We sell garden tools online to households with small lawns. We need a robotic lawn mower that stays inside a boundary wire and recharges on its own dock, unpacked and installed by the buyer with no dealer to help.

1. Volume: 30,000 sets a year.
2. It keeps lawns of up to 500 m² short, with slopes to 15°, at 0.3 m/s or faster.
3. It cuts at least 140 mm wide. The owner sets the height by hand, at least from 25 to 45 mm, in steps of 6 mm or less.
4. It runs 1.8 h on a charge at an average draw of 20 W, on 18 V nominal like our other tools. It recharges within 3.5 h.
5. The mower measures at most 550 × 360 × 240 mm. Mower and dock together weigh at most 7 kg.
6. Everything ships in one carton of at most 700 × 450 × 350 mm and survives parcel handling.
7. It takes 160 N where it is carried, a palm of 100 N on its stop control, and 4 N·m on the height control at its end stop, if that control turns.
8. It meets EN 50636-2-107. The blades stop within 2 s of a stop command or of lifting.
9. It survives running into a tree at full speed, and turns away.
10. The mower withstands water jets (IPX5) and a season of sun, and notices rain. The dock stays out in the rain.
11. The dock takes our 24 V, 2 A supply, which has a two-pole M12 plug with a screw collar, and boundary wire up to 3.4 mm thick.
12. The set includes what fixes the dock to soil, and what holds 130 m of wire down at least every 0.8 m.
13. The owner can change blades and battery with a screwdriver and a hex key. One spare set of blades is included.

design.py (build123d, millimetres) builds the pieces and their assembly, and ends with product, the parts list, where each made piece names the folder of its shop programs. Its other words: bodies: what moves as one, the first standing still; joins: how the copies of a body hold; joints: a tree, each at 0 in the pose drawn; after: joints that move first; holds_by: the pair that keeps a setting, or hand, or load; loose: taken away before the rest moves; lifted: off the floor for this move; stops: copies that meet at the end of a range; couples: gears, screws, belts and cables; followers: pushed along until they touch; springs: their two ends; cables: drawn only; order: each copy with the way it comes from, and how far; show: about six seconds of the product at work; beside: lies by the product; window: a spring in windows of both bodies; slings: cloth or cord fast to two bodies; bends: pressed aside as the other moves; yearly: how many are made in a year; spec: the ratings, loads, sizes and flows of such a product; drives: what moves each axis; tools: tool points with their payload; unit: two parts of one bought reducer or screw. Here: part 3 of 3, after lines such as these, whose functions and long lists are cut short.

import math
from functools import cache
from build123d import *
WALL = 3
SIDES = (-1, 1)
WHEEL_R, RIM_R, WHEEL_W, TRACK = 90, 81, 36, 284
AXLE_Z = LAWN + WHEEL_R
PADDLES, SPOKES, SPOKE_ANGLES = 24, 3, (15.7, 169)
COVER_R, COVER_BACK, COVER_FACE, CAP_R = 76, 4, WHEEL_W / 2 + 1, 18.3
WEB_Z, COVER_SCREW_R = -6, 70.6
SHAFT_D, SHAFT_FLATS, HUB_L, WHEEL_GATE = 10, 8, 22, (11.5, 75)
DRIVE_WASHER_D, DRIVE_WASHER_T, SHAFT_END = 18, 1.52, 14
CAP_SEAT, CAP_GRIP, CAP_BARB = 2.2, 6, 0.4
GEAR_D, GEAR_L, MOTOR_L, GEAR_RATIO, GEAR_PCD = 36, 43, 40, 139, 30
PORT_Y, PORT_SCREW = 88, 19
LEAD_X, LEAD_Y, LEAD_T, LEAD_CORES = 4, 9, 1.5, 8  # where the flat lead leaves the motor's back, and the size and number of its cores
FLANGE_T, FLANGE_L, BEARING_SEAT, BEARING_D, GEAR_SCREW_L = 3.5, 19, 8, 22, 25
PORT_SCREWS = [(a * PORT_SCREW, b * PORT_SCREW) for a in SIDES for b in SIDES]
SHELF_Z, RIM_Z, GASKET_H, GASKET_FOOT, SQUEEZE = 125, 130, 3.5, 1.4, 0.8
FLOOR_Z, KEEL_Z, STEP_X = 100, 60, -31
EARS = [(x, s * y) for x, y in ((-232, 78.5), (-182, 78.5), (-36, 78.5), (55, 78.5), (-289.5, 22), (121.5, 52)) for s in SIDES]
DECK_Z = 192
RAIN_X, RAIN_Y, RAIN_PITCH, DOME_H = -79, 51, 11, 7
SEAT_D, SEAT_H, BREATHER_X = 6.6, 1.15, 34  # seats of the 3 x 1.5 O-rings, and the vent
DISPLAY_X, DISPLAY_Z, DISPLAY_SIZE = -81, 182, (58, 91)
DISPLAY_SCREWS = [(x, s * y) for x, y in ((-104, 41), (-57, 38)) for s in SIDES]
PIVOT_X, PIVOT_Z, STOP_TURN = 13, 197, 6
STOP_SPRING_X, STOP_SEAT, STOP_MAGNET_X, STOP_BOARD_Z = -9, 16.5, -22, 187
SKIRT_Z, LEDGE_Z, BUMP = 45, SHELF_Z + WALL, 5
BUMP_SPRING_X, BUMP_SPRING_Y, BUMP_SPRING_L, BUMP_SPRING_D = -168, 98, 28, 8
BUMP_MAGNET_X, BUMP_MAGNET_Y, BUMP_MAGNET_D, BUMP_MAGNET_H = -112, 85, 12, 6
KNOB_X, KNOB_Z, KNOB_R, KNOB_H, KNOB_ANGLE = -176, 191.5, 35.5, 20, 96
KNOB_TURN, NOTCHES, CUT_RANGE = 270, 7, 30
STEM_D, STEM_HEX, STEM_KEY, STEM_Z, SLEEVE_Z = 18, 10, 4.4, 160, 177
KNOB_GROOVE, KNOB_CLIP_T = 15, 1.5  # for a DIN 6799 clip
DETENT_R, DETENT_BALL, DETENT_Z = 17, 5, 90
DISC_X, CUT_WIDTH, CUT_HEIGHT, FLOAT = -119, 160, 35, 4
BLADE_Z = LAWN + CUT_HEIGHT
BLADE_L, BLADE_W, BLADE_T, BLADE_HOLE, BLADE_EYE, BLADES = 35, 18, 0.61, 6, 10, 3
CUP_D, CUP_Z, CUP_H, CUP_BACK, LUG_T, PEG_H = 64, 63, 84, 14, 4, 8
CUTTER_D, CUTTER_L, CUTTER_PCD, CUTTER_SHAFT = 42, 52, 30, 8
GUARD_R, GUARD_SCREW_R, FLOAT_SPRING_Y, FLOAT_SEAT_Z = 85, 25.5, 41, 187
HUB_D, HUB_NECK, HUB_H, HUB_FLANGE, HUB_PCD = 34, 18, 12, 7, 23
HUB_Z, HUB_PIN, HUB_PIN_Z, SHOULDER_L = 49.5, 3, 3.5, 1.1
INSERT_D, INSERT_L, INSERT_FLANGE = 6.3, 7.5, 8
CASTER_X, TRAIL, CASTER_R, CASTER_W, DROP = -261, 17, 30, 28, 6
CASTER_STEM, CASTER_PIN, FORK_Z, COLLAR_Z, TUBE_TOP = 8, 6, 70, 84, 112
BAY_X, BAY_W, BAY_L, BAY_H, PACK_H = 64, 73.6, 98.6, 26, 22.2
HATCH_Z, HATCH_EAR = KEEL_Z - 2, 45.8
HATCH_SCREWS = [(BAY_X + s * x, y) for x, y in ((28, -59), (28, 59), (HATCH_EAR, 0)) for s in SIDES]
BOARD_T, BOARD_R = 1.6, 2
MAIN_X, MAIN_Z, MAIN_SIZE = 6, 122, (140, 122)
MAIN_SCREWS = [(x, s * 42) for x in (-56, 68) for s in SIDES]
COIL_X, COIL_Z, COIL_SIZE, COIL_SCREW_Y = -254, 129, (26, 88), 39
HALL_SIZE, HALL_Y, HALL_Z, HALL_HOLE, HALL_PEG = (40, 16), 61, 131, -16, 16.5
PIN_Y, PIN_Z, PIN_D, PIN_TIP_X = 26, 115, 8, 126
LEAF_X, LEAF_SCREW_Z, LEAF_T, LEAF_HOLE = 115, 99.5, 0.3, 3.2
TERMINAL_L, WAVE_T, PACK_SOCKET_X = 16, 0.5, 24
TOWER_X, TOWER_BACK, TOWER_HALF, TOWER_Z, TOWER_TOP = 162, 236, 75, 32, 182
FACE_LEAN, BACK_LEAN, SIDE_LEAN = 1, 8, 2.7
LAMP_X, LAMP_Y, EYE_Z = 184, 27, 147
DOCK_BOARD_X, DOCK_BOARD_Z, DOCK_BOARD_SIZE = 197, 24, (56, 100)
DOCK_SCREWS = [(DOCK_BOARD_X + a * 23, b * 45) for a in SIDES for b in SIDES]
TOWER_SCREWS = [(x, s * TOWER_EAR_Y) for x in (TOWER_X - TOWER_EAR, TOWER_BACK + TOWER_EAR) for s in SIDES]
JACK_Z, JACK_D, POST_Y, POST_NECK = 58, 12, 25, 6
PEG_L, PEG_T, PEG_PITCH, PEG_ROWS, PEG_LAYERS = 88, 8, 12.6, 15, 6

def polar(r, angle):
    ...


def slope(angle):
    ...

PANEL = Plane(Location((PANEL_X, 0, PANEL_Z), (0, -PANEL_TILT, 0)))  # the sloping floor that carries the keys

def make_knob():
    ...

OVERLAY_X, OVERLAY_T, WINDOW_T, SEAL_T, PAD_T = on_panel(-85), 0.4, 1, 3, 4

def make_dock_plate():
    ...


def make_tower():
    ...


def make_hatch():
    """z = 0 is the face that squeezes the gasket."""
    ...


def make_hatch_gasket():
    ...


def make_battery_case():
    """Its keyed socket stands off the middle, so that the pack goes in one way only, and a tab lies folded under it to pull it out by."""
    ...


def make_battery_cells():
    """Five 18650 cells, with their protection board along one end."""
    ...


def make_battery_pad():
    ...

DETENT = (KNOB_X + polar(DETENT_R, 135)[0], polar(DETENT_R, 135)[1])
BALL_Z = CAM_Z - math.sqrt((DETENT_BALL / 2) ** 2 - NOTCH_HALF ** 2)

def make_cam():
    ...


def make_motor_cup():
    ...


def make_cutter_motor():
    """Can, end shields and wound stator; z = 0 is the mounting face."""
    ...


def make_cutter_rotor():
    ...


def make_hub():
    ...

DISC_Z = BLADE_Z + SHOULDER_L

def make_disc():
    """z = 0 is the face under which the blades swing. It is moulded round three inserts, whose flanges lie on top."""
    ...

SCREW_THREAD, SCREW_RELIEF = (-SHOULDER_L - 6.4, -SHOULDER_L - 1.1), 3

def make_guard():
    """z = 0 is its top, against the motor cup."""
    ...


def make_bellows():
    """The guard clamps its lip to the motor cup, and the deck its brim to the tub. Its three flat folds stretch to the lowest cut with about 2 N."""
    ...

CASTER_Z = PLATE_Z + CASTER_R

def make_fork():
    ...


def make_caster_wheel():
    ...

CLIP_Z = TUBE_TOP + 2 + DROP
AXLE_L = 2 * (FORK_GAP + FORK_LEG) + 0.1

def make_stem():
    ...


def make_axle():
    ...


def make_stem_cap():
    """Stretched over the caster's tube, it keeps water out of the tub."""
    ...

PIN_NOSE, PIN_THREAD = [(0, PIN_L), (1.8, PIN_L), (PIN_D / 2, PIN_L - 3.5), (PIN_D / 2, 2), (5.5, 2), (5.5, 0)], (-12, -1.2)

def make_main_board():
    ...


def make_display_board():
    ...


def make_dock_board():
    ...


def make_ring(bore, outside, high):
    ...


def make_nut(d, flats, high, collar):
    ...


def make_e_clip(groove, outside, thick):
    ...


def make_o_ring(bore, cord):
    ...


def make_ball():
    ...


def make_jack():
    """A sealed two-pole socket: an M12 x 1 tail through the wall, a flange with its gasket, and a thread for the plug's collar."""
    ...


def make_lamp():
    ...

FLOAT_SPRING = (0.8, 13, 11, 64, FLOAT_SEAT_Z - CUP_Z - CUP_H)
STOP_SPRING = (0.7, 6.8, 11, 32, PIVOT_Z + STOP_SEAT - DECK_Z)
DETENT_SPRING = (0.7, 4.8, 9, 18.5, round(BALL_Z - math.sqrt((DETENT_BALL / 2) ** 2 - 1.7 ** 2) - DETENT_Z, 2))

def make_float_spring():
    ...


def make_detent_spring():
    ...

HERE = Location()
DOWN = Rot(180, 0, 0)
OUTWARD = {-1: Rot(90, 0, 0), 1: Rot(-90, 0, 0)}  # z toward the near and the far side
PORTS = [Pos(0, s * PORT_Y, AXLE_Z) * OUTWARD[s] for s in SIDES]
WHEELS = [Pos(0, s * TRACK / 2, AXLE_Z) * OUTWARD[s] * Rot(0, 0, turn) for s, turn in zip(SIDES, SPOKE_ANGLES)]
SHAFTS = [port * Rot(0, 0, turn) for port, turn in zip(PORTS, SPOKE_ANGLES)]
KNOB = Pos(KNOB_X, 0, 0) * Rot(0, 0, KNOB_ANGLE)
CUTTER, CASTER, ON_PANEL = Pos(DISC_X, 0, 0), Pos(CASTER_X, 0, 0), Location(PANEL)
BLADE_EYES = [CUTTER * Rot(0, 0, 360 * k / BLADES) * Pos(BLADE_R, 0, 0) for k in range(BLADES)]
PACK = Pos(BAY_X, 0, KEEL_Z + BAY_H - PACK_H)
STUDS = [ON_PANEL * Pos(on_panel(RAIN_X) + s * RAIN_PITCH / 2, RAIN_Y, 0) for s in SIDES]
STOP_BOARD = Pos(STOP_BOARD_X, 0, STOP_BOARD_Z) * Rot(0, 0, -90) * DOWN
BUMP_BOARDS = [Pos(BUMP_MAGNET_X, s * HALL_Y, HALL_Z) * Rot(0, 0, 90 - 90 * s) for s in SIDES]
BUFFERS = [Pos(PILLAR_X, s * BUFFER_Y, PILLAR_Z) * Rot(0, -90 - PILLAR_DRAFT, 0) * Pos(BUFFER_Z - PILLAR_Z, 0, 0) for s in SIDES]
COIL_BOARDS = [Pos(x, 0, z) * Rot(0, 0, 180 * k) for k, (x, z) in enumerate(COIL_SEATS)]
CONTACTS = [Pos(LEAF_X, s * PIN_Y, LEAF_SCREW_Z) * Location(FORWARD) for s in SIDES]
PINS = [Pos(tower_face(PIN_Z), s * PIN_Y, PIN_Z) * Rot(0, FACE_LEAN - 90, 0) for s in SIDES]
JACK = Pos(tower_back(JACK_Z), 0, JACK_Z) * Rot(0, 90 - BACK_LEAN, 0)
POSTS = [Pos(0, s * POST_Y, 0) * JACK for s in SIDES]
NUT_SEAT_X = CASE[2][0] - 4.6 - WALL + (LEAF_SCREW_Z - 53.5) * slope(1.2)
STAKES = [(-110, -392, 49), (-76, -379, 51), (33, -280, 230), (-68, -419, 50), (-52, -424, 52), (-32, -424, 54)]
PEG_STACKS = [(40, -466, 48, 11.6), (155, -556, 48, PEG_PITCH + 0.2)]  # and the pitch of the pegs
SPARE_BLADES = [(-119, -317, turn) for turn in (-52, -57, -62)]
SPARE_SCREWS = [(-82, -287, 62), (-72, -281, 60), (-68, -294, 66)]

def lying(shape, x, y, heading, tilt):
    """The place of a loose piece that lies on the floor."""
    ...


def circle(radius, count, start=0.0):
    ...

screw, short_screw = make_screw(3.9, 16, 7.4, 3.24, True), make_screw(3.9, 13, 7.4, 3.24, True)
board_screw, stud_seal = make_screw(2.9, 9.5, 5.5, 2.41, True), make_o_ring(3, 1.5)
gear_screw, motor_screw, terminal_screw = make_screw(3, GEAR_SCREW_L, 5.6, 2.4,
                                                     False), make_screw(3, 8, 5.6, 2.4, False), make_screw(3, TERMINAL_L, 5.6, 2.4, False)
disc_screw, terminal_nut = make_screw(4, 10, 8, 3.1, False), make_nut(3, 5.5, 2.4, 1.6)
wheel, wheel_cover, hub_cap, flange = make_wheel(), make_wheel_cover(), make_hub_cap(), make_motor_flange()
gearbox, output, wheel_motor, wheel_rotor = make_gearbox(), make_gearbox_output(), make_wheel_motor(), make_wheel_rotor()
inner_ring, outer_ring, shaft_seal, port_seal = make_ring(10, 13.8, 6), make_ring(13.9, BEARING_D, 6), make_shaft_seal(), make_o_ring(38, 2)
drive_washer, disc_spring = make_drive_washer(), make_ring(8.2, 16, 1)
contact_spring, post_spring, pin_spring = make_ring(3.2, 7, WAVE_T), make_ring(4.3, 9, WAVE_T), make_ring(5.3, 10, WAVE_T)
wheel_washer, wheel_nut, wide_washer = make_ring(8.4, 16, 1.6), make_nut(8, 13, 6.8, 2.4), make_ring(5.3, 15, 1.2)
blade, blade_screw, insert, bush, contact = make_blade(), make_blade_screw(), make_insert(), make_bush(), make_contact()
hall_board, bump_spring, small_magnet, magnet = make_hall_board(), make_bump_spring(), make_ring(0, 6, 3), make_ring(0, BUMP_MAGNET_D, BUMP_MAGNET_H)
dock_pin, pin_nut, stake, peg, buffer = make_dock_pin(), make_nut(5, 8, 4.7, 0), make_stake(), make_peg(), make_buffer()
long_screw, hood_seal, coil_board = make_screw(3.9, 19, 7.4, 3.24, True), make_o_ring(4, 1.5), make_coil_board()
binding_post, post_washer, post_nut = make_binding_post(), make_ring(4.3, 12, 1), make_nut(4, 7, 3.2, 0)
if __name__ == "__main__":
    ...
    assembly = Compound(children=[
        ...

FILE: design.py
        *[Pos(BUMP_MAGNET_X, s * BUMP_MAGNET_Y, LEDGE_Z) * magnet for s in SIDES],  # Bump magnet
        *[place * buffer for place in BUFFERS],  # Buffer
        *[port * flange for port in PORTS],  # Motor flange
        *[port * gearbox for port in PORTS],  # Gearbox
        *[port * wheel_motor for port in PORTS],  # Wheel motor
        *[port * wheel_rotor for port in PORTS],  # Wheel rotor
        *[shaft * output for shaft in SHAFTS],  # Gearbox output
        *[port * Pos(0, 0, 2) * inner_ring for port in PORTS],  # Bearing inner ring
        *[port * Pos(0, 0, 2) * outer_ring for port in PORTS],  # Bearing outer ring
        *[port * Pos(0, 0, 11) * shaft_seal for port in PORTS],  # Shaft seal
        *[port * Pos(0, 0, 0.78) * port_seal for port in PORTS],  # Port seal
        *[port * spot * Pos(0, 0, FLANGE_L) * gear_screw for port in PORTS for spot in circle(GEAR_PCD / 2, 4)],  # Gearbox screw
        *[port * Pos(u, v, FLANGE_T) * screw for port in PORTS for u, v in PORT_SCREWS],  # Flange screw
        *[place * wheel for place in WHEELS],  # Wheel
        *[place * wheel_cover for place in WHEELS],  # Wheel cover
        *[place * spot * Pos(0, 0, WEB_Z - WALL) * DOWN * short_screw for place in WHEELS for spot in circle(COVER_SCREW_R, SPOKES)],  # Wheel cover screw
        *[place * wheel_washer for place in WHEELS],  # Wheel washer
        *[place * Pos(0, 0, -HUB_L - DRIVE_WASHER_T) * drive_washer for place in WHEELS],  # Drive washer
        *[place * Pos(0, 0, 1.6) * disc_spring for place in WHEELS],  # Wheel spring
        *[place * Pos(0, 0, 2.6) * wheel_nut for place in WHEELS],  # Wheel nut
        *[place * Pos(0, 0, COVER_FACE - CAP_SEAT) * hub_cap for place in WHEELS],  # Hub cap
        KNOB * Pos(0, 0, KNOB_Z) * make_knob(),  # Knob-1
        KNOB * Pos(0, 0, SLEEVE_Z + 1.4) * make_o_ring(STEM_D, 2),  # Knob seal-1
        Pos(KNOB_X, 0, SLEEVE_Z - KNOB_CLIP_T - 0.02) * Rot(0, 0, 90) * make_e_clip(KNOB_GROOVE, 29, KNOB_CLIP_T),  # Knob clip-1
        Pos(KNOB_X, 0, 0) * make_cam(),  # Height cam-1
        Pos(*DETENT, BALL_Z) * make_ball(),  # Detent ball-1
        Pos(*DETENT, DETENT_Z) * make_detent_spring(),  # Detent spring-1
        CUTTER * Pos(0, 0, CUP_Z) * make_motor_cup(),  # Motor cup-1
        CUTTER * Pos(0, FLOAT_SPRING_Y, CUP_Z + CUP_H) * make_float_spring(),  # Float spring-1
        CUTTER * Pos(0, 0, CUP_Z + WALL - SEAT_H / 2) * make_o_ring(36, 1.5),  # Motor seal-1
        CUTTER * Pos(0, 0, CUP_Z + WALL) * make_cutter_motor(),  # Cutter motor-1
        CUTTER * Pos(0, 0, CUP_Z + WALL) * make_cutter_rotor(),  # Cutter rotor-1
        *[CUTTER * spot * Pos(0, 0, CUP_Z) * DOWN * motor_screw for spot in circle(CUTTER_PCD / 2, 4, 45)],  # Motor screw
        CUTTER * Pos(0, 0, CUP_Z) * make_bellows(),  # Bellows-1
        CUTTER * Pos(0, 0, CUP_Z) * make_guard(),  # Guard-1
        *[CUTTER * spot * Pos(0, 0, CUP_Z - WALL) * DOWN * short_screw for spot in circle(GUARD_SCREW_R, 3)],  # Guard screw
        CUTTER * Pos(0, 0, HUB_Z) * make_hub(),  # Hub-1
        CUTTER * Pos(0, 15, HUB_Z + HUB_PIN_Z) * OUTWARD[-1] * make_ring(1.8, HUB_PIN + 0.03, 30),  # Hub pin-1
        CUTTER * Pos(0, 0, DISC_Z) * make_disc(),  # Disc-1
        *[CUTTER * spot * Pos(0, 0, HUB_Z - WALL) * DOWN * disc_screw for spot in circle(HUB_PCD / 2, 3, 60)],  # Disc screw
        *[eye * Pos(0, 0, DISC_Z) * insert for eye in BLADE_EYES],  # Insert
        *[eye * Pos(0, 0, BLADE_Z + 0.05) * blade for eye in BLADE_EYES],  # Blade
        *[eye * Pos(0, 0, BLADE_Z) * DOWN * blade_screw for eye in BLADE_EYES],  # Blade screw
        CASTER * Pos(0, 0, TUBE_TOP) * bush,  # Bush-1
        CASTER * Pos(0, 0, COLLAR_Z + 4) * DOWN * bush,  # Bush-2
        CASTER * make_stem(),  # Stem-1
        CASTER * Pos(0, 0, CLIP_Z + 0.02) * make_e_clip(7, 14, 0.9),  # Stem clip-1
        CASTER * Pos(0, 0, CLIP_Z + 3) * small_magnet,  # Lift magnet-1
        CASTER * make_stem_cap(),  # Stem cap-1
        CASTER * make_fork(),  # Fork-1
        CASTER * Pos(-TRAIL, 0, CASTER_Z) * OUTWARD[1] * make_caster_wheel(),  # Caster wheel-1
        CASTER * Pos(-TRAIL, AXLE_L / 2, CASTER_Z) * OUTWARD[1] * make_axle(),  # Axle-1

        CASTER * Pos(-TRAIL, -AXLE_L / 2 - 0.72, CASTER_Z) * OUTWARD[1] * make_e_clip(5, 11, 0.7),  # Axle clip-1
        PACK * make_battery_case(),  # Battery case-1
        PACK * make_battery_cells(),  # Battery cells-1
        Pos(BAY_X, 0, KEEL_Z + 1) * make_battery_pad(),  # Battery pad-1
        Pos(BAY_X, 0, (KEEL_Z + HATCH_Z - SEAL_T) / 2) * make_hatch_gasket(),  # Hatch gasket-1
        Pos(BAY_X, 0, HATCH_Z) * make_hatch(),  # Hatch-1
        *[Pos(x, y, HATCH_Z - WALL) * DOWN * short_screw for x, y in HATCH_SCREWS],  # Hatch screw
        *[place * contact for place in CONTACTS],  # Contact
        *[place * Pos(0, 0, -SEAT_H / 2) * stud_seal for place in CONTACTS],  # Contact seal
        *[place * Pos(0, 0, LEAF_T) * terminal_screw for place in CONTACTS],  # Contact screw
        *[place * Pos(0, 0, NUT_SEAT_X - LEAF_X) * DOWN * contact_spring for place in CONTACTS],  # Contact wave washer
        *[place * Pos(0, 0, NUT_SEAT_X - LEAF_X - WAVE_T) * DOWN * terminal_nut for place in CONTACTS],  # Contact nut
        Pos(MAIN_X, 0, MAIN_Z) * make_main_board(),  # Main board-1
        *[Pos(x, y, MAIN_Z + BOARD_T) * board_screw for x, y in MAIN_SCREWS],  # Main board screw
        Pos(DISPLAY_X, 0, DISPLAY_Z) * make_display_board(),  # Display board-1
        *[Pos(x, y, DISPLAY_Z) * DOWN * board_screw for x, y in DISPLAY_SCREWS],  # Display screw
        *[place * coil_board for place in COIL_BOARDS],  # Coil board
        *[place * Pos(0, s * COIL_SCREW_Y, BOARD_T) * board_screw for place in COIL_BOARDS for s in SIDES],  # Coil board screw
        *[place * hall_board for place in (*BUMP_BOARDS, STOP_BOARD)],  # Hall board
        *[place * Pos(HALL_HOLE, 0, BOARD_T) * board_screw for place in (*BUMP_BOARDS, STOP_BOARD)],  # Hall board screw
        HERE * make_dock_plate(),  # Dock plate-1
        HERE * make_tower(),  # Tower-1
        *[Pos(x, y, TOWER_Z + WALL) * short_screw for x, y in TOWER_SCREWS],  # Tower screw
        *[place * dock_pin for place in PINS],  # Dock pin
        *[place * Pos(0, 0, -WALL) * DOWN * wide_washer for place in PINS],  # Pin washer
        *[place * Pos(0, 0, -WALL - 1.2) * DOWN * pin_spring for place in PINS],  # Pin wave washer
        *[place * Pos(0, 0, -WALL - 1.2 - WAVE_T) * DOWN * pin_nut for place in PINS],  # Pin nut
        JACK * make_jack(),  # Jack-1
        JACK * Pos(0, 0, -WALL) * DOWN * make_nut(JACK_D, 18, 6, 0),  # Jack nut-1
        *[place * binding_post for place in POSTS],  # Binding post
        *[place * Pos(0, 0, -WALL) * DOWN * post_washer for place in POSTS],  # Post washer
        *[place * Pos(0, 0, -WALL - 1) * DOWN * post_spring for place in POSTS],  # Post wave washer
        *[place * Pos(0, 0, -WALL - 1 - WAVE_T) * DOWN * post_nut for place in POSTS],  # Post nut
        Pos(LAMP_X, LAMP_Y, TOWER_TOP - WALL - 1) * make_lamp(),  # Lamp-1
        Pos(DOCK_BOARD_X, 0, DOCK_BOARD_Z) * make_dock_board(),  # Dock board-1
        *[Pos(x, y, DOCK_BOARD_Z + BOARD_T) * board_screw for x, y in DOCK_SCREWS],  # Dock board screw
        *[lying(stake, *spot, Rot(0, 2, 0) * Rot(45, 0, 0)) * stake for spot in STAKES],  # Stake
        *[Pos(x, y, k * BLADE_T) * Rot(0, 0, turn) * blade for k, (x, y, turn) in enumerate(SPARE_BLADES)],  # Spare blade
        *[lying(blade_screw, *spot, Rot(0, 70, 0)) * blade_screw for spot in SPARE_SCREWS],  # Spare screw
        *[Pos(x, y, (k + 0.5) * PEG_T) * Rot(0, 0, turn) * Pos(row * pitch, 0) * Rot(0, 0, 93 + 180 * (row % 2)) * Pos(-PEG_L / 2, 0) * peg
          for k in range(PEG_LAYERS) for x, y, turn, pitch in PEG_STACKS for row in range(PEG_ROWS)],  # Peg
    ])


def copies(name, last, first=1):
    return [f"{name}-{k}" for k in range(first, last + 1)]


def made(folder, material, finish, **more):
    return {"folder": folder, "material": material, "finish": finish, **more}


def bought(name, grams, finish, material="steel", **more):
    return {"bought": name, "grams": grams, "finish": finish, "material": material, **more}


def thread(male, d, pitch, x, y, z0, z1):
    return {"male": male, "d": d, "pitch": pitch, "from": [x, y, z0], "to": [x, y, z1]}


def put(names, way, travel):
    return {"put": [names] if isinstance(names, str) else names, "from": way, "travel": travel}


def group(name, first, *steps):
    return {"group": name, "steps": [{"put": [first] if isinstance(first, str) else first}, *steps]}


def cable(d, finish, *points):
    return {"d": d, "finish": finish, "through": [[body, list(at), list(way)] for body, at, way in points]}


BLACK, SATIN, GREY = "#1e1d1f plastic", "#2c2a2e plastic", "#5c5e62 plastic"
STEEL = {"finish": "stainless steel", "material": "stainless steel 304"}
GEARMOTOR = "brushless motor 18 V 10 W with Hall sensors and a flat lead at its back, 36 mm planetary gearbox 139:1 and stainless output shaft"
CUTTER_MOTOR = "brushless motor 42 mm 18 V 35 W 3000 rpm with Hall sensors, two sealed ball bearings, shaft seal and cross-drilled stainless shaft"
BATTERY = "Li-ion battery pack 5S1P 18650, 18 V (20 V max) 2 Ah, with protection board, thermistor, keyed socket and pull tab"
UP, BELOW, AHEAD, BEHIND = [0, 0, 1], [0, 0, -1], [1, 0, 0], [-1, 0, 0]
HANDS = (("right", 1, -1), ("left", 2, 1))  # name, number of its copies, side
PEG_LAYER = len(PEG_STACKS) * PEG_ROWS
PEGS = copies("Peg", PEG_LAYER * PEG_LAYERS)
RUN = 240  # how far the mower backs out of its dock
WHEEL_RUN, CASTER_RUN = (round(math.degrees(RUN / r)) for r in (WHEEL_R, CASTER_R))
PLUG_Z = MAIN_Z + BOARD_T + 7
SOCKETS = {"battery": (68, 0), "charge": (68, 24), "right motor": (42, -54), "left motor": (42, 54), "cutter": (-57, 0), "tail coils": (-57, -26),
           "nose coils": (68, -28), "rain": (-57, 24), "display": (-14, -55), "stop": (-14, 55), "right bump": (-38, -55), "left bump": (-38, 55)}
DISPLAY_PLUG, HALL_PLUG, COIL_PLUG = (-58, -18), (0, -3), (8, 0)
RISER_X = 81  # the gap ahead of the main board, through which the leads from below rise
DOCK_SOCKETS = {"supply": (218, 0), "pins": (176, -20), "lamp": (176, 24), "loop": (218, -26)}


def socket(name, pole=0):
    x, y = SOCKETS[name]
    return "chassis", (x, y + 1.25 * pole, PLUG_Z), BELOW


def plug(board, at):
    return "chassis", (board * Pos(*at, BOARD_T + 6)).position, Plane(board).z_dir


def dock_socket(name, pole=0, high=7):
    x, y = DOCK_SOCKETS[name]
    return "dock", (x, y + 1.25 * pole, DOCK_BOARD_Z + BOARD_T + high), BELOW


def lead_core(port, hand, s, pole):
    """One core of a wheel motor's flat lead, which turns forward on edge between the two motors."""
    (x, y), side = SOCKETS[f"{hand} motor"], pole * LEAD_T
    start = (port * Pos(LEAD_X, LEAD_Y, -GEAR_L - MOTOR_L)).position + (0, 0, side)
    course = [(start, [0, -s, 0]), ((LEAD_X + 6, 0, start.Z), [1, 0, 0.5 * (s > 0)]), ((24, s * 2, 102 - 3 * s + side), [1, 0, 0.3 * (s > 0)]),
              ((62, s * 14, 103 + side), AHEAD), ((RISER_X, s * (35 - side), 124), UP), ((62, s * (50 - side), 150), BEHIND), ((x + 2.5 * pole, y, PLUG_Z), BELOW)]
    return cable(LEAD_T, "black rubber", *(("chassis", *point) for point in course))


def service_loop(x, y, wide):
    """A lead's slack, which rises into the top of the tower and comes down again beside itself."""
    return [("dock", (x, y, 145), UP), ("dock", (x, y + wide / 2, 145 + abs(wide) / 2), [0, math.copysign(1, wide), 0]), ("dock", (x, y + wide, 145), BELOW),
            ("dock", (x + 3, y + wide, 95), BELOW)]


product = {
    "name": "Robotic lawn mower with charging dock",
    "yearly": 30000,
    "pieces": {
        "Tub": made("tub", "PP-GF30", BLACK), "Deck": made("deck", "PP-GF30", BLACK),
        "Cover": made("cover", "ASA", BLACK), "Gasket": made("gasket", "silicone", "white rubber"),
        "Hood": made("hood", "ASA", BLACK), "Handle": made("handle", "ASA", BLACK), "Skirt": made("skirt", "ASA", SATIN),
        "Right panel": made("right_panel", "ASA", GREY), "Left panel": made("left_panel", "ASA", GREY),
        "Right grille": made("right_grille", "ASA", BLACK), "Left grille": made("left_grille", "ASA", BLACK),
        "Stop button": made("stop_button", "ASA", "#9c2a33 plastic"), "Knob": made("knob", "ASA", "#f07f2e plastic"),
        "Overlay": made("overlay", "PET", SATIN), "Window": made("window", "PC", "#38373b plastic"), "Keypad": made("keypad", "rubber EPDM", "dark grey rubber"),
        "Rain dome": made("rain_dome", "ASA", BLACK), "Motor flange": made("motor_flange", "PP-GF30", BLACK),
        "Wheel": made("wheel", "PP-GF30", SATIN), "Wheel cover": made("wheel_cover", "PP", SATIN), "Hub cap": made("hub_cap", "PP", SATIN),
        "Drive washer": made("drive_washer", "stainless steel 304", "stainless steel"), "Height cam": made("cam", "acetal (POM)", "white plastic"),
        "Motor cup": made("motor_cup", "PP-GF30", BLACK), "Guard": made("guard", "PP-GF30", BLACK), "Bellows": made("bellows", "rubber EPDM", "black rubber"),
        "Hub": made("hub", "aluminium 6061-T6", "aluminium", threads=[thread(False, 4, 0.7, *polar(HUB_PCD / 2, 60 + 120 * k), 0, HUB_FLANGE) for k in range(3)]),
        "Disc": made("disc", "PA6-GF30", BLACK),
        **{name: made("blade", "stainless steel 420", "stainless steel") for name in ("Blade", "Spare blade")},
        **{name: made("blade_screw", "bolt steel 23MnB4", "blackened steel", threads=[thread(True, 4, 0.7, 0, 0, *SCREW_THREAD)])
           for name in ("Blade screw", "Spare screw")},
        "Fork": made("fork", "PP-GF30", BLACK), "Caster wheel": made("caster_wheel", "PP", SATIN), "Bush": made("bush", "acetal (POM)", "white plastic"),
        "Stem": made("stem", "stainless steel 304", "stainless steel"), "Axle": made("axle", "stainless steel 304", "stainless steel"),
        "Stem cap": made("stem_cap", "silicone", "white rubber"), "Hatch": made("hatch", "PP", BLACK),
        "Hatch gasket": made("hatch_gasket", "foam", "black foam"), "Battery pad": made("battery_pad", "foam", "grey foam"),
        "Buffer": made("buffer", "rubber EPDM", "black rubber"),
        "Contact": made("contact", "stainless spring steel 301", "nickel", flexible=True),
        "Dock pin": made("dock_pin", "brass C260", "nickel", threads=[thread(True, 5, 0.8, 0, 0, *PIN_THREAD)]),
        **{name: made(name.lower().replace(" ", "_"), "FR4", "green plastic") for name in ("Main board", "Display board", "Coil board", "Hall board", "Dock board")},
        **{name: made(name.lower().replace(" ", "_"), "stainless steel 304", "stainless steel")
           for name in ("Float spring", "Bump spring", "Stop spring", "Detent spring")},
        "Dock plate": made("dock_plate", "PP", BLACK), "Tower": made("tower", "ASA", BLACK), "Stake": made("stake", "PP", BLACK), "Peg": made("peg", "PP", BLACK),
        "Wheel motor": bought(GEARMOTOR, 135, "steel"), "Wheel rotor": bought(GEARMOTOR, 40, "steel"),
        "Gearbox": bought(GEARMOTOR, 125, "blackened steel", threads=[thread(False, 3, 0.5, *polar(GEAR_PCD / 2, 90 * k), 0, -8) for k in range(4)]),
        "Gearbox output": bought(GEARMOTOR, 100, "steel", threads=[thread(True, 8, 1.25, 0, 0, TRACK / 2 - PORT_Y - 1, TRACK / 2 - PORT_Y + SHAFT_END)]),
        "Cutter motor": bought(CUTTER_MOTOR, 270, "steel", threads=[thread(False, 3, 0.5, *polar(CUTTER_PCD / 2, 45 + 90 * k), 0, 6.5) for k in range(4)]),
        "Cutter rotor": bought(CUTTER_MOTOR, 100, "steel"),
        "Battery case": bought(BATTERY, 60, BLACK, "ABS"), "Battery cells": bought(BATTERY, 270, "green plastic"),
        "Shaft seal": bought("radial shaft seal 10 x 22 x 7 NBR", 4, "black rubber", "rubber NBR"),
        "Binding post": bought("binding post 4 mm with square neck and M4 stud, 10 A", 6, "nickel", "brass", threads=[thread(True, 4, 0.7, 0, 0, -10, -2.2)]),
        "Jack": bought("sealed panel socket M12, two keyed poles, 30 V 4 A, IP67, with gasket and screw collar", 6, BLACK, "PA6",
                       threads=[thread(True, JACK_D, 1, 0, 0, -11, 0)]),
        "Insert": bought("knurled mould-in insert M4 with flange", 1.4, "brass", "brass", threads=[thread(False, 4, 0.7, 0, 0, 0, INSERT_L)]),
        "Wheel spring": bought("disc spring DIN 2093 A 16, stainless", 1, **STEEL),
        "Post washer": bought("washer DIN 9021 M4, stainless", 0.8, **STEEL),
        **{name: bought("washer DIN 9021 M5, stainless", 1.4, **STEEL) for name in ("Skirt washer", "Pin washer")},
        **{name: bought(f"sealing screw M3 x {length}, pan head with cross recess and an O-ring under the head", 0.06 * length + 0.3, **STEEL,
                        threads=[thread(True, 3, 0.5, 0, 0, 0, -length)])
           for name, length in (("Rain stud", TERMINAL_L), ("Contact screw", TERMINAL_L), ("Gearbox screw", GEAR_SCREW_L))},
        "Hub pin": bought("spring pin ISO 8752 3 x 30, stainless", 1.1, **STEEL),
        "Knob clip": bought("DIN6799 15", 3.8, **STEEL),
        **{name: {"bought": "BEARING 6900"} for name in ("Bearing inner ring", "Bearing outer ring")},
        "Breather": bought("self-adhesive ePTFE vent 12 mm", 0.05, "white plastic", "PET"),
        **{name: {"bought": "ORING 3x1.5"} for name in ("Stud seal", "Contact seal")},
        "Port seal": {"bought": "ORING 38x2"}, "Knob seal": {"bought": "ORING 18x2"},
        "Hood seal": {"bought": "ORING 4x1.5"}, "Motor seal": {"bought": "ORING 36x1.5"},
        "Detent ball": {"bought": "BALL 5"},
        "Stop magnet": {"bought": "MAGNET 6x3"}, "Lift magnet": {"bought": "MAGNET 6x3"}, "Bump magnet": {"bought": "MAGNET 12x6"},
        "Lamp": {"bought": "LED 3", "finish": "green plastic"},
        **{name: {"bought": size, **STEEL} for size, names in {
            "TAPPING 3.9x19": ("Cover screw",), "TAPPING 3.9x16": ("Handle screw", "Flange screw"),
            "TAPPING 3.9x13": ("Hood screw", "Deck screw", "Panel screw", "Skirt screw", "Wheel cover screw", "Guard screw", "Hatch screw", "Tower screw"),
            "TAPPING 2.9x9.5": ("Main board screw", "Display screw", "Coil board screw", "Dock board screw", "Hall board screw"),
            "ISO7045 M3x8": ("Motor screw",), "ISO7045 M4x10": ("Disc screw",), "DIN6799 7": ("Stem clip",), "DIN6799 5": ("Axle clip",),
            "ISO10511 M3": ("Stud nut", "Contact nut"), "ISO4032 M4": ("Post nut",), "ISO4032 M5": ("Pin nut",), "ISO4035 M12x1": ("Jack nut",),
            "DIN137 M3": ("Contact wave washer",), "DIN137 M4": ("Post wave washer",), "DIN137 M5": ("Pin wave washer",),
            "ISO7040 M8": ("Wheel nut",), "ISO7089 M8": ("Wheel washer",)}.items() for name in names},
    },
    "bodies": {
        "dock": ["Dock plate-1"],
        "chassis": [
            "Tub-1", "Gasket-1", "Cover-1", "Hood-1", "Handle-1", "Right panel-1", "Left panel-1", "Right grille-1",
            "Left grille-1", "Stop spring-1", "Overlay-1", "Window-1", "Keypad-1", "Rain dome-1",
            "Breather-1", "Stem cap-1", "Knob seal-1", "Detent spring-1", "Float spring-1", "Bellows-1", "Deck-1", "Battery case-1",
            "Battery cells-1", "Battery pad-1", "Hatch gasket-1", "Hatch-1", "Main board-1", "Display board-1",
            *(copy for count, names in {
                2: ("Rain stud", "Stud nut", "Stud seal", "Contact seal", "Bump spring", "Motor flange", "Gearbox", "Wheel motor",
                    "Bearing outer ring", "Shaft seal", "Port seal", "Bush", "Contact", "Contact screw", "Contact wave washer", "Contact nut", "Coil board"),
                3: ("Hall board", "Hall board screw"),
                4: ("Hood screw", "Hood seal", "Deck screw", "Handle screw", "Skirt washer", "Skirt screw", "Main board screw", "Display screw", "Coil board screw"),
                6: ("Panel screw", "Hatch screw"), 8: ("Gearbox screw", "Flange screw"), len(EARS): ("Cover screw",)}.items()
              for name in names for copy in copies(name, count))],
        **{f"{hand} wheel": [*(f"{name}-{k}" for name in ("Wheel", "Wheel cover", "Drive washer", "Wheel washer", "Wheel spring", "Wheel nut", "Hub cap",
                                                          "Gearbox output", "Bearing inner ring")), *copies("Wheel cover screw", 3 * k, 3 * k - 2)] for hand, k, s in HANDS},
        **{f"{hand} rotor": [f"Wheel rotor-{k}"] for hand, k, s in HANDS},
        "knob": ["Knob-1", "Knob clip-1", "Height cam-1"],
        "detent": ["Detent ball-1"],
        "cutter": ["Motor cup-1", "Motor seal-1", "Cutter motor-1", "Guard-1", *copies("Motor screw", 4), *copies("Guard screw", 3)],
        "disc": ["Disc-1", "Hub-1", "Hub pin-1", "Cutter rotor-1", *copies("Disc screw", 3), *copies("Insert", BLADES), *copies("Blade screw", BLADES)],
        **{f"blade {k + 1}": [f"Blade-{k + 1}"] for k in range(BLADES)},
        "caster": ["Fork-1", "Stem-1", "Stem clip-1", "Lift magnet-1", "Axle-1", "Axle clip-1"],
        "caster wheel": ["Caster wheel-1"],
        "skirt": ["Skirt-1", *copies("Bump magnet", 2), *copies("Buffer", 2)],
        "stop button": ["Stop button-1", *copies("Stop magnet", 2)],
    },
    # Blade, disc and motor screws carry a locking patch, which is left undrawn
    "joins": [
        *([sheet, "Cover-1", "glue"] for sheet in ("Overlay-1", "Window-1", "Keypad-1", "Breather-1")),
        *([buffer, "Skirt-1", "glue"] for buffer in copies("Buffer", 2)),
        ["Right grille-1", "Right panel-1", "glue"], ["Left grille-1", "Left panel-1", "glue"], ["Battery pad-1", "Battery case-1", "glue"],
        ["Lift magnet-1", "Stem-1", "glue"], ["Lamp-1", "Tower-1", "glue"], ["Tower-1", "Dock plate-1", "snap"],
        ["Hub pin-1", "Hub-1", "press"], ["Hub pin-1", "Cutter rotor-1", "press"], ["Fork-1", "Stem-1", "overmould"],
        ["Bellows-1", "Tub-1", "press"], ["Stem cap-1", "Tub-1", "press"],
        # The bushes are also captive, between the stem's collar and its clip. Retaining compound holds each bearing on its shaft.
        *([f"{a}-{k}", b if "-" in b else f"{b}-{k}", how] for k in (1, 2) for a, b, how in (
            ("Bush", "Tub-1", "press"), ("Bump magnet", "Skirt-1", "glue"), ("Stop magnet", "Stop button-1", "glue"), ("Hub cap", "Wheel cover", "snap"),
            ("Shaft seal", "Motor flange", "press"), ("Bearing inner ring", "Gearbox output", "glue"))),
        *(["Disc-1", insert, "overmould"] for insert in copies("Insert", BLADES)),
        ["Spare blade-2", "Spare blade-1", "rests"], ["Spare blade-3", "Spare blade-2", "rests"],
        *([upper, lower, "rests"] for lower, upper in zip(PEGS, PEGS[PEG_LAYER:])),
    ],
    "joints": [
        {"name": "leave dock", "type": "slide", "on": "dock", "moves": "chassis", "at": [PIN_TIP_X + 10, 0, PIN_Z],
         "axis": BEHIND, "range": [0, RUN], "loose": True},
        *({"name": f"{hand} {part}", "type": "hinge", "on": "chassis", "moves": f"{hand} {part}", "at": [0, s * y, AXLE_Z], "axis": [0, 1, 0]}
          for hand, k, s in HANDS for part, y in (("wheel", PORT_Y + 5), ("rotor", PORT_Y - GEAR_L - 2))),
        {"name": "height knob", "type": "hinge", "on": "chassis", "moves": "knob", "at": [KNOB_X, 0, 185], "axis": UP,
         "range": [-KNOB_TURN / 2, KNOB_TURN / 2], "holds_by": ["Detent ball-1", "Height cam-1"]},
        {"name": "detent", "type": "slide", "on": "chassis", "moves": "detent", "at": [*DETENT, BALL_Z], "axis": UP, "range": [-0.6, 0]},
        {"name": "cutter lift", "type": "slide", "on": "chassis", "moves": "cutter",
         "at": [DISC_X, 0, 120], "axis": UP, "range": [-CUT_RANGE / 2, CUT_RANGE / 2 + FLOAT]},
        {"name": "disc", "type": "hinge", "on": "cutter", "moves": "disc", "at": [DISC_X, 0, CUP_Z + 5], "axis": UP},
        *({"name": f"blade {k + 1}", "type": "hinge", "on": "disc", "moves": f"blade {k + 1}",
           "at": list((eye * Pos(0, 0, BLADE_Z + 0.3)).position), "axis": UP} for k, eye in enumerate(BLADE_EYES)),
        # Nothing grips the caster: the mower's weight keeps the stem's collar against the bush, and it drops when the mower is lifted
        {"name": "caster", "type": "turn-slide", "on": "chassis", "moves": "caster", "at": [CASTER_X, 0, FLOOR_Z], "axis": UP,
         "range": [-DROP, 0], "holds_by": ["Stem-1", "Bush-2"], "lifted": True, "after": {"leave dock": RUN}},
        {"name": "caster wheel", "type": "hinge", "on": "caster", "moves": "caster wheel", "at": [CASTER_X - TRAIL, 0, CASTER_Z], "axis": [0, 1, 0]},
        # The skirt gives fore and aft only, and a touch from the side shows in the wheels' current
        {"name": "bump", "type": "slide", "on": "chassis", "moves": "skirt", "at": [BUMP_SPRING_X, 0, SHELF_Z], "axis": AHEAD, "range": [-BUMP, BUMP],
         "after": {"leave dock": RUN}},  # on the dock, the tower stands just ahead of the nose
        {"name": "stop", "type": "hinge", "on": "chassis", "moves": "stop button", "at": [PIVOT_X, 0, PIVOT_Z], "axis": [0, -1, 0], "range": [0, STOP_TURN]},
    ],
    "stops": [
        *({"joint": "height knob", "at": s * KNOB_TURN / 2, "between": ["Height cam-1", "Tub-1"]} for s in SIDES),
        *({"joint": "bump", "at": s * BUMP, "between": ["Skirt-1", "Tub-1"]} for s in SIDES),
        {"joint": "stop", "at": 0, "between": ["Stop button-1", "Hood-1"]}, {"joint": "stop", "at": STOP_TURN, "between": ["Stop button-1", "Cover-1"]},
        {"joint": "caster.slide", "at": 0, "between": ["Stem-1", "Bush-2"]}, {"joint": "caster.slide", "at": -DROP, "between": ["Stem clip-1", "Bush-1"]},
    ],
    "couples": [{"follows": f"{hand} rotor", "drive": f"{hand} wheel", "ratio": GEAR_RATIO,
                 "between": [f"Wheel rotor-{k}", f"Gearbox output-{k}"], "unit": True} for hand, k, s in HANDS],
    "followers": [{"joint": "cutter lift", "between": ["Motor cup-1", "Height cam-1"], "toward": -1},
                  {"joint": "detent", "between": ["Detent ball-1", "Height cam-1"], "toward": 1}],
    "drives": [
        *({"joint": f"{hand} wheel", "by": [f"Wheel motor-{k}", f"Wheel rotor-{k}"], "rated": 1.8, "peak": 4, "speed": 225} for hand, k, s in HANDS),
        {"joint": "disc", "by": ["Cutter motor-1", "Cutter rotor-1"], "rated": 0.1, "peak": 0.12, "speed": 18000},
    ],
    "tools": [{"on": "Disc-1", "at": [DISC_X, 0, BLADE_Z], "payload_kg": 0}],
    "slings": [["Bellows-1", "chassis", "cutter"]],
    "bends": [[f"Contact-{k}", f"Dock pin-{k}"] for k in (1, 2)],
    "springs": [
        {"copy": "Float spring-1", "from": ["cutter", [DISC_X, FLOAT_SPRING_Y, CUP_Z + CUP_H]],
         "to": ["chassis", [DISC_X, FLOAT_SPRING_Y, CUP_Z + CUP_H + FLOAT_SPRING[4]]]},
        {"copy": "Stop spring-1", "from": ["chassis", [STOP_SPRING_X, 0, DECK_Z]], "to": ["stop button", [STOP_SPRING_X, 0, DECK_Z + STOP_SPRING[4]]]},
        {"copy": "Detent spring-1", "from": ["chassis", [*DETENT, DETENT_Z]], "to": ["detent", [*DETENT, DETENT_Z + DETENT_SPRING[4]]]},
        *({"copy": f"Bump spring-{k}", "window": True, "from": ["chassis", [BUMP_SPRING_X - BUMP_SPRING_L / 2, s * BUMP_SPRING_Y, SHELF_Z]],
           "to": ["skirt", [BUMP_SPRING_X + BUMP_SPRING_L / 2, s * BUMP_SPRING_Y, SHELF_Z]]} for hand, k, s in HANDS),
    ],
    # Rails: the pack gives 18 V (21 V full) through a slow 6.3 A fuse, and feeds two branches.
    #   Motor rail, 18 V, 4.5 A: behind a relay. When the relay drops, it lays the rail on a 4.7 ohm resistor, which stops the disc in 1.7 s.
    #     The relay closes without current; a transistor ahead of it then raises the rail slowly.
    #   Logic: behind a switch that the power key closes and the controller holds; switched off, the mower takes under 0.1 mA.
    #     A step-down converter gives 5 V, 0.7 A, and a regulator 3.3 V, 0.4 A. The dock feeds the logic too, so that a flat mower wakes on it.
    #   Charge: the dock takes 24 V, 2 A at its socket. It switches its pins on once it finds the mower on them, and limits them to 1.3 A.
    #     The main board's charger gives the pack 0.7 A up to 21 V by itself, and watches its thermistor.
    # Wheel motors (0.8 A, 1.8 A peak) and cutter motor (2 A, 2.5 A peak): one three-phase stage each on the main board, with a shunt
    #   and a comparator that cuts each pulse at the peak. The controller reads the three shunts, keeps their sum under 4.5 A and resets a tripped stage.
    #   An eight-core lead carries the phases and the Hall sensors (5 V); the wheel motors' is flat.
    # Stop button: a Hall board (3.3 V), four cores, on a plug that fits no other socket. One sensor tells the controller. The other clears a latch
    #   at half the button's travel, or if its lead is open; that drops the relay, and only the OK key sets the latch again.
    #   The controller drops the relay as well, when the mower is lifted, tilted or switched off.
    # Bump sensors: two Hall boards (3.3 V), four cores each. Boundary coils: two coil boards (3.3 V), five cores each; the tail's also senses lifting.
    # Keys and display: the display board (5 V), six cores; the power and OK keys have a core each.
    # Rain studs: two single cores to a filtered input of the controller. Tilt sensor, radio and buzzer are on the main board.
    # The lamp hangs on the dock board, which also drives the boundary loop (1 A pulses) through two binding posts, and measures it.
    # The leads of battery, cover and tower lie in loops, so that each can be drawn off and laid aside before it is unplugged.
    # Each ring terminal lies between a wave washer and its nut. Plugs and ring terminals are left undrawn
    "cables": [
        cable(4, "red rubber", ("chassis", (BAY_X + PACK_SOCKET_X, 0, KEEL_Z + BAY_H + 6), UP), ("chassis", (RISER_X, -4, 128), UP),
              ("chassis", (66, -14, 168), BEHIND), ("chassis", (52, -2, 164), [0, 0.9, -0.4]), socket("battery")),
        *(cable(2, finish, ("chassis", (LEAF_X + LEAF_T - TERMINAL_L, s * PIN_Y, LEAF_SCREW_Z), BEHIND), ("chassis", (90, 8 + 18 * s, 111), [-0.4, 0.4, 0.8]),
                ("chassis", (RISER_X, 24 + 2 * s, 128), UP), ("chassis", (75, 24 + 2 * s, 146), BEHIND), socket("charge", -s))
          for s, finish in zip(SIDES, ("black rubber", "red rubber"))),
        *(lead_core(port, hand, s, core - (LEAD_CORES - 1) / 2) for port, (hand, k, s) in zip(PORTS, HANDS) for core in range(LEAD_CORES)),
        cable(4, "black rubber", ("cutter", (DISC_X - 10, -10, CUP_Z + WALL + CUTTER_L), UP),
              ("cutter", (DISC_X + 12, -6, 156), AHEAD), ("chassis", (-74, 0, 168), AHEAD), socket("cutter")),
        cable(4, "white rubber", plug(COIL_BOARDS[0], COIL_PLUG), ("chassis", (-230, -10, 150), [0.8, -0.6, 0]),
              ("chassis", (-165, -44, 116), AHEAD), ("chassis", (-105, -44, 116), AHEAD), ("chassis", (-70, -30, 146), AHEAD), socket("tail coils")),
        cable(4, "white rubber", plug(COIL_BOARDS[1], COIL_PLUG), ("chassis", (83, -16, 154), [-0.6, -0.8, 0]), socket("nose coils")),
        *(cable(4, "white rubber", start, ("chassis", (14, s * 18, 165), AHEAD), ("chassis", (38, s * 37, 165), [0, s, 0]),
                ("chassis", (14, s * 54, 162), BEHIND), socket(name))
          for s, name, start in zip(SIDES, ("display", "stop"), (("chassis", (*DISPLAY_PLUG, DISPLAY_Z - 6), BELOW), plug(STOP_BOARD, HALL_PLUG)))),
        *(cable(4, "white rubber", plug(place, HALL_PLUG), ("chassis", (-78, s * 56, 154), AHEAD), socket(f"{hand} bump"))
          for place, (hand, k, s) in zip(BUMP_BOARDS, HANDS)),
        *(cable(1.5, "yellow rubber", ("chassis", (stud * Pos(0, 0, DOME_H - TERMINAL_L)).position, BELOW), ("chassis", (-56, 46, 166 - 2 * s), AHEAD),
                ("chassis", (5, 35, 152 - 2 * s), [0, -1, 0]), ("chassis", (-35, 24 + s, 150), BEHIND), socket("rain", s)) for s, stud in zip(SIDES, STUDS)),
        cable(4, "red rubber", ("dock", (JACK * Pos(0, 0, -15)).position, BEHIND), ("dock", (200, 0, 75), UP), *service_loop(200, 0, 26), dock_socket("supply")),
        *(cable(2, finish, ("dock", (pin * Pos(0, 0, PIN_THREAD[0])).position, AHEAD), *service_loop(186, s * PIN_Y, -16), dock_socket("pins", 2 * s))
          for s, pin, finish in zip(SIDES, PINS, ("black rubber", "red rubber"))),
        *(cable(1.2, finish, ("dock", (LAMP_X + s, LAMP_Y, TOWER_TOP - WALL - 5), BELOW), ("dock", (196 + 2 * s, 36, 70), [0, 1, 0]),
                ("dock", (196 + 2 * s, 48, 90), UP), *service_loop(196 + 2 * s, 48, 10), dock_socket("lamp", s, 0))
          for s, finish in zip(SIDES, ("black rubber", "red rubber"))),
        *(cable(1.5, "green rubber", ("dock", (place * Pos(0, 0, -10)).position, BEHIND), ("dock", (210, s * POST_Y, 72), UP),
                *service_loop(208, s * POST_Y, -14), dock_socket("loop", 3 * s)) for s, place in zip(SIDES, POSTS)),
    ],
    "order": [
        {"put": ["Dock plate-1"]}, put("Dock board-1", UP, 30), put(copies("Dock board screw", 4), UP, 30),
        group("tower", "Tower-1", put(copies("Dock pin", 2), [-1, 0, slope(FACE_LEAN)], 15),
              *(put(copies(name, 2), [1, 0, -slope(FACE_LEAN)], 12) for name in ("Pin washer", "Pin wave washer", "Pin nut")),
              put(["Jack-1", *copies("Binding post", 2)], [1, 0, slope(BACK_LEAN)], 38),
              *(put(names, [-1, 0, -slope(BACK_LEAN)], 14) for names in (copies("Post washer", 2), copies("Post wave washer", 2), ["Jack nut-1", *copies("Post nut", 2)])),
              put("Lamp-1", BELOW, 150)),
        put("@tower", UP, 40), put(copies("Tower screw", len(TOWER_SCREWS)), UP, 30),
        group("cutter", "Motor cup-1", put("Motor seal-1", UP, 90), put(["Cutter motor-1", "Cutter rotor-1"], UP, 105), put(copies("Motor screw", 4), BELOW, 20),
              put("Hub-1", BELOW, 20), put("Hub pin-1", [0, 1, 0], 35)),
        group("disc", "Disc-1", put(copies("Insert", BLADES), UP, 10), put(copies("Blade", BLADES), BELOW, 10), put(copies("Blade screw", BLADES), BELOW, 12)),
        *(step for hand, k, s in HANDS for step in (
            group(f"{hand} drive", f"Motor flange-{k}", put([f"Bearing inner ring-{k}", f"Bearing outer ring-{k}"], [0, -s, 0], 12),
                  put([f"{name}-{k}" for name in ("Gearbox", "Gearbox output", "Wheel motor", "Wheel rotor")], [0, -s, 0], 70),
                  put(copies("Gearbox screw", 4 * k, 4 * k - 3), [0, s, 0], 30),
                  put(f"Shaft seal-{k}", [0, s, 0], 60), put(f"Port seal-{k}", [0, -s, 0], 90)),
            group(f"{hand} wheel", f"Wheel-{k}", put(f"Wheel cover-{k}", [0, s, 0], 30), put(copies("Wheel cover screw", 3 * k, 3 * k - 2), [0, -s, 0], 25)))),
        group("caster", "Stem-1", put("Fork-1", BELOW, 25)),
        group("skirt", "Skirt-1", put(copies("Bump magnet", 2), UP, 20), put(copies("Buffer", 2), BEHIND, 20)),
        group("stop button", "Stop button-1", put(copies("Stop magnet", 2), BELOW, 10)),
        group("top", "Cover-1", put(["Window-1", "Keypad-1"], UP, 15), put(["Overlay-1", "Breather-1", *copies("Stud seal", 2)], UP, 15), put("Rain dome-1", UP, 15),
              put(copies("Rain stud", 2), list(PANEL.z_dir), 20), put(copies("Stud nut", 2), list(-PANEL.z_dir), 70),
              put(["Display board-1", "Hall board-3"], BELOW, 70), put([*copies("Display screw", 4), "Hall board screw-3"], BELOW, 70),
              put("Knob-1", UP, 35), put("Knob seal-1", BELOW, 60), put("Knob clip-1", [0, -1, 0], 25),
              put(["Stop spring-1", *copies("Hood seal", 4)], UP, 15), put("@stop button", UP, 25), put("Hood-1", UP, 60), put(copies("Hood screw", 4), BELOW, 80),
              put("Handle-1", UP, 45), put(copies("Handle screw", 4), UP, 50),
              *(step for hand, k, s in HANDS for step in (
                  put(f"{hand.title()} panel-1", [0, s, 0], 40), put(copies("Panel screw", 3 * k, 3 * k - 2), [0, s, 0], 60),
                  put(f"{hand.title()} grille-1", [0, s, 0], 30)))),
        group("mower", "Tub-1", put("Bush-1", UP, 30), put("Bush-2", BELOW, 30),
              put("@caster", BELOW, 50), put("Stem clip-1", BEHIND, 12), put("Lift magnet-1", UP, 20), put("Stem cap-1", UP, 30),
              put("Detent spring-1", UP, 50), put("Detent ball-1", UP, 40), put("Height cam-1", UP, 75), put("@cutter", UP, 135),
              *(step for hand, k, s in HANDS for step in (put(f"@{hand} drive", [0, s, 0], 110), put(copies("Flange screw", 4 * k, 4 * k - 3), [0, s, 0], 25))),
              put(copies("Bump spring", 2), UP, 20), put("@skirt", UP, 130), put(copies("Skirt washer", 4), UP, 20), put(copies("Skirt screw", 4), UP, 30),
              put(copies("Contact seal", 2), AHEAD, 20), put(copies("Contact", 2), AHEAD, 20), put(copies("Contact screw", 2), AHEAD, 45),
              put(copies("Contact wave washer", 2), BEHIND, 12), put(copies("Contact nut", 2), BEHIND, 12),
              put(["Main board-1", *copies("Coil board", 2), *copies("Hall board", 2)], UP, 30),
              put([*copies("Main board screw", 4), *copies("Coil board screw", 4), *copies("Hall board screw", 2)], UP, 30),
              put("Gasket-1", UP, 50),
              put("Bellows-1", BELOW, 70), put("Deck-1", BELOW, 60), put(copies("Deck screw", 4), BELOW, 60),
              put("Guard-1", BELOW, 40), put(copies("Guard screw", 3), BELOW, 35), put("@disc", BELOW, 20), put(copies("Disc screw", 3), BELOW, 20),
              # The cam stands in its middle notch, and the knob at its middle tick
              put("Float spring-1", UP, 35), put("@top", UP, 110), put(copies("Cover screw", len(EARS)), BELOW, 110),
              put("Caster wheel-1", BELOW, 50), put("Axle-1", [0, 1, 0], 45), put("Axle clip-1", BEHIND, 12),
              put(["Battery case-1", "Battery cells-1"], BELOW, 45), put(["Battery pad-1", "Hatch gasket-1"], BELOW, 25),
              put("Hatch-1", BELOW, 20), put(copies("Hatch screw", len(HATCH_SCREWS)), BELOW, 25),
              *(step for hand, k, s in HANDS for step in (
                  put(f"Drive washer-{k}", [0, s, 0], 45), put(f"@{hand} wheel", [0, s, 0], 45),
                  *(put(f"{name}-{k}", [0, s, 0], 25) for name in ("Wheel washer", "Wheel spring", "Wheel nut", "Hub cap"))))),
        put("@mower", BEHIND, RUN),
        put([*copies("Stake", len(STAKES)), *copies("Spare screw", len(SPARE_SCREWS))], UP, 30),
        *(put(blade, UP, 20) for blade in copies("Spare blade", len(SPARE_BLADES))),

        *(put(PEGS[k * PEG_LAYER:(k + 1) * PEG_LAYER], UP, 20) for k in range(PEG_LAYERS)),
    ],
    "show": [
        {"move": {"height knob": -90}, "seconds": 0.8},
        {"move": {"leave dock": RUN, "right wheel": -WHEEL_RUN, "left wheel": -WHEEL_RUN, "caster.turn": 180, "caster wheel": -CASTER_RUN, "disc": 1440},
         "seconds": 2, "steady": True},
        {"move": {"bump": BUMP, "disc": 1800, "height knob": 90}, "seconds": 0.6, "steady": True},
        {"move": {"bump": 0, "leave dock": 0, "right wheel": 0, "left wheel": 0, "caster.turn": 360, "caster wheel": 0, "disc": 3240}, "seconds": 2, "steady": True},
        {"move": {"stop": STOP_TURN, "height knob": 0}, "seconds": 0.5}, {"move": {"stop": 0}, "seconds": 0.3},
    ],
    "beside": [*copies("Stake", len(STAKES)), *copies("Spare blade", len(SPARE_BLADES)), *copies("Spare screw", len(SPARE_SCREWS)), *PEGS],
    "spec": {"grams": 5500 + 700, "volts": 18, "watts": 20, "ip": 5, "run_hours": 1.8,
             # Three times its weight on the handle, a palm on the stop button, and a hand on the knob at its end stop
             "loads": [{"on": "Handle-1", "newtons": 160, "way": [-0.94, 0, 0.34], "at": [-303, 0, 185]},
                       {"joint": "stop", "newtons": 100}, {"joint": "height knob", "newton_metres": 4}]},
}
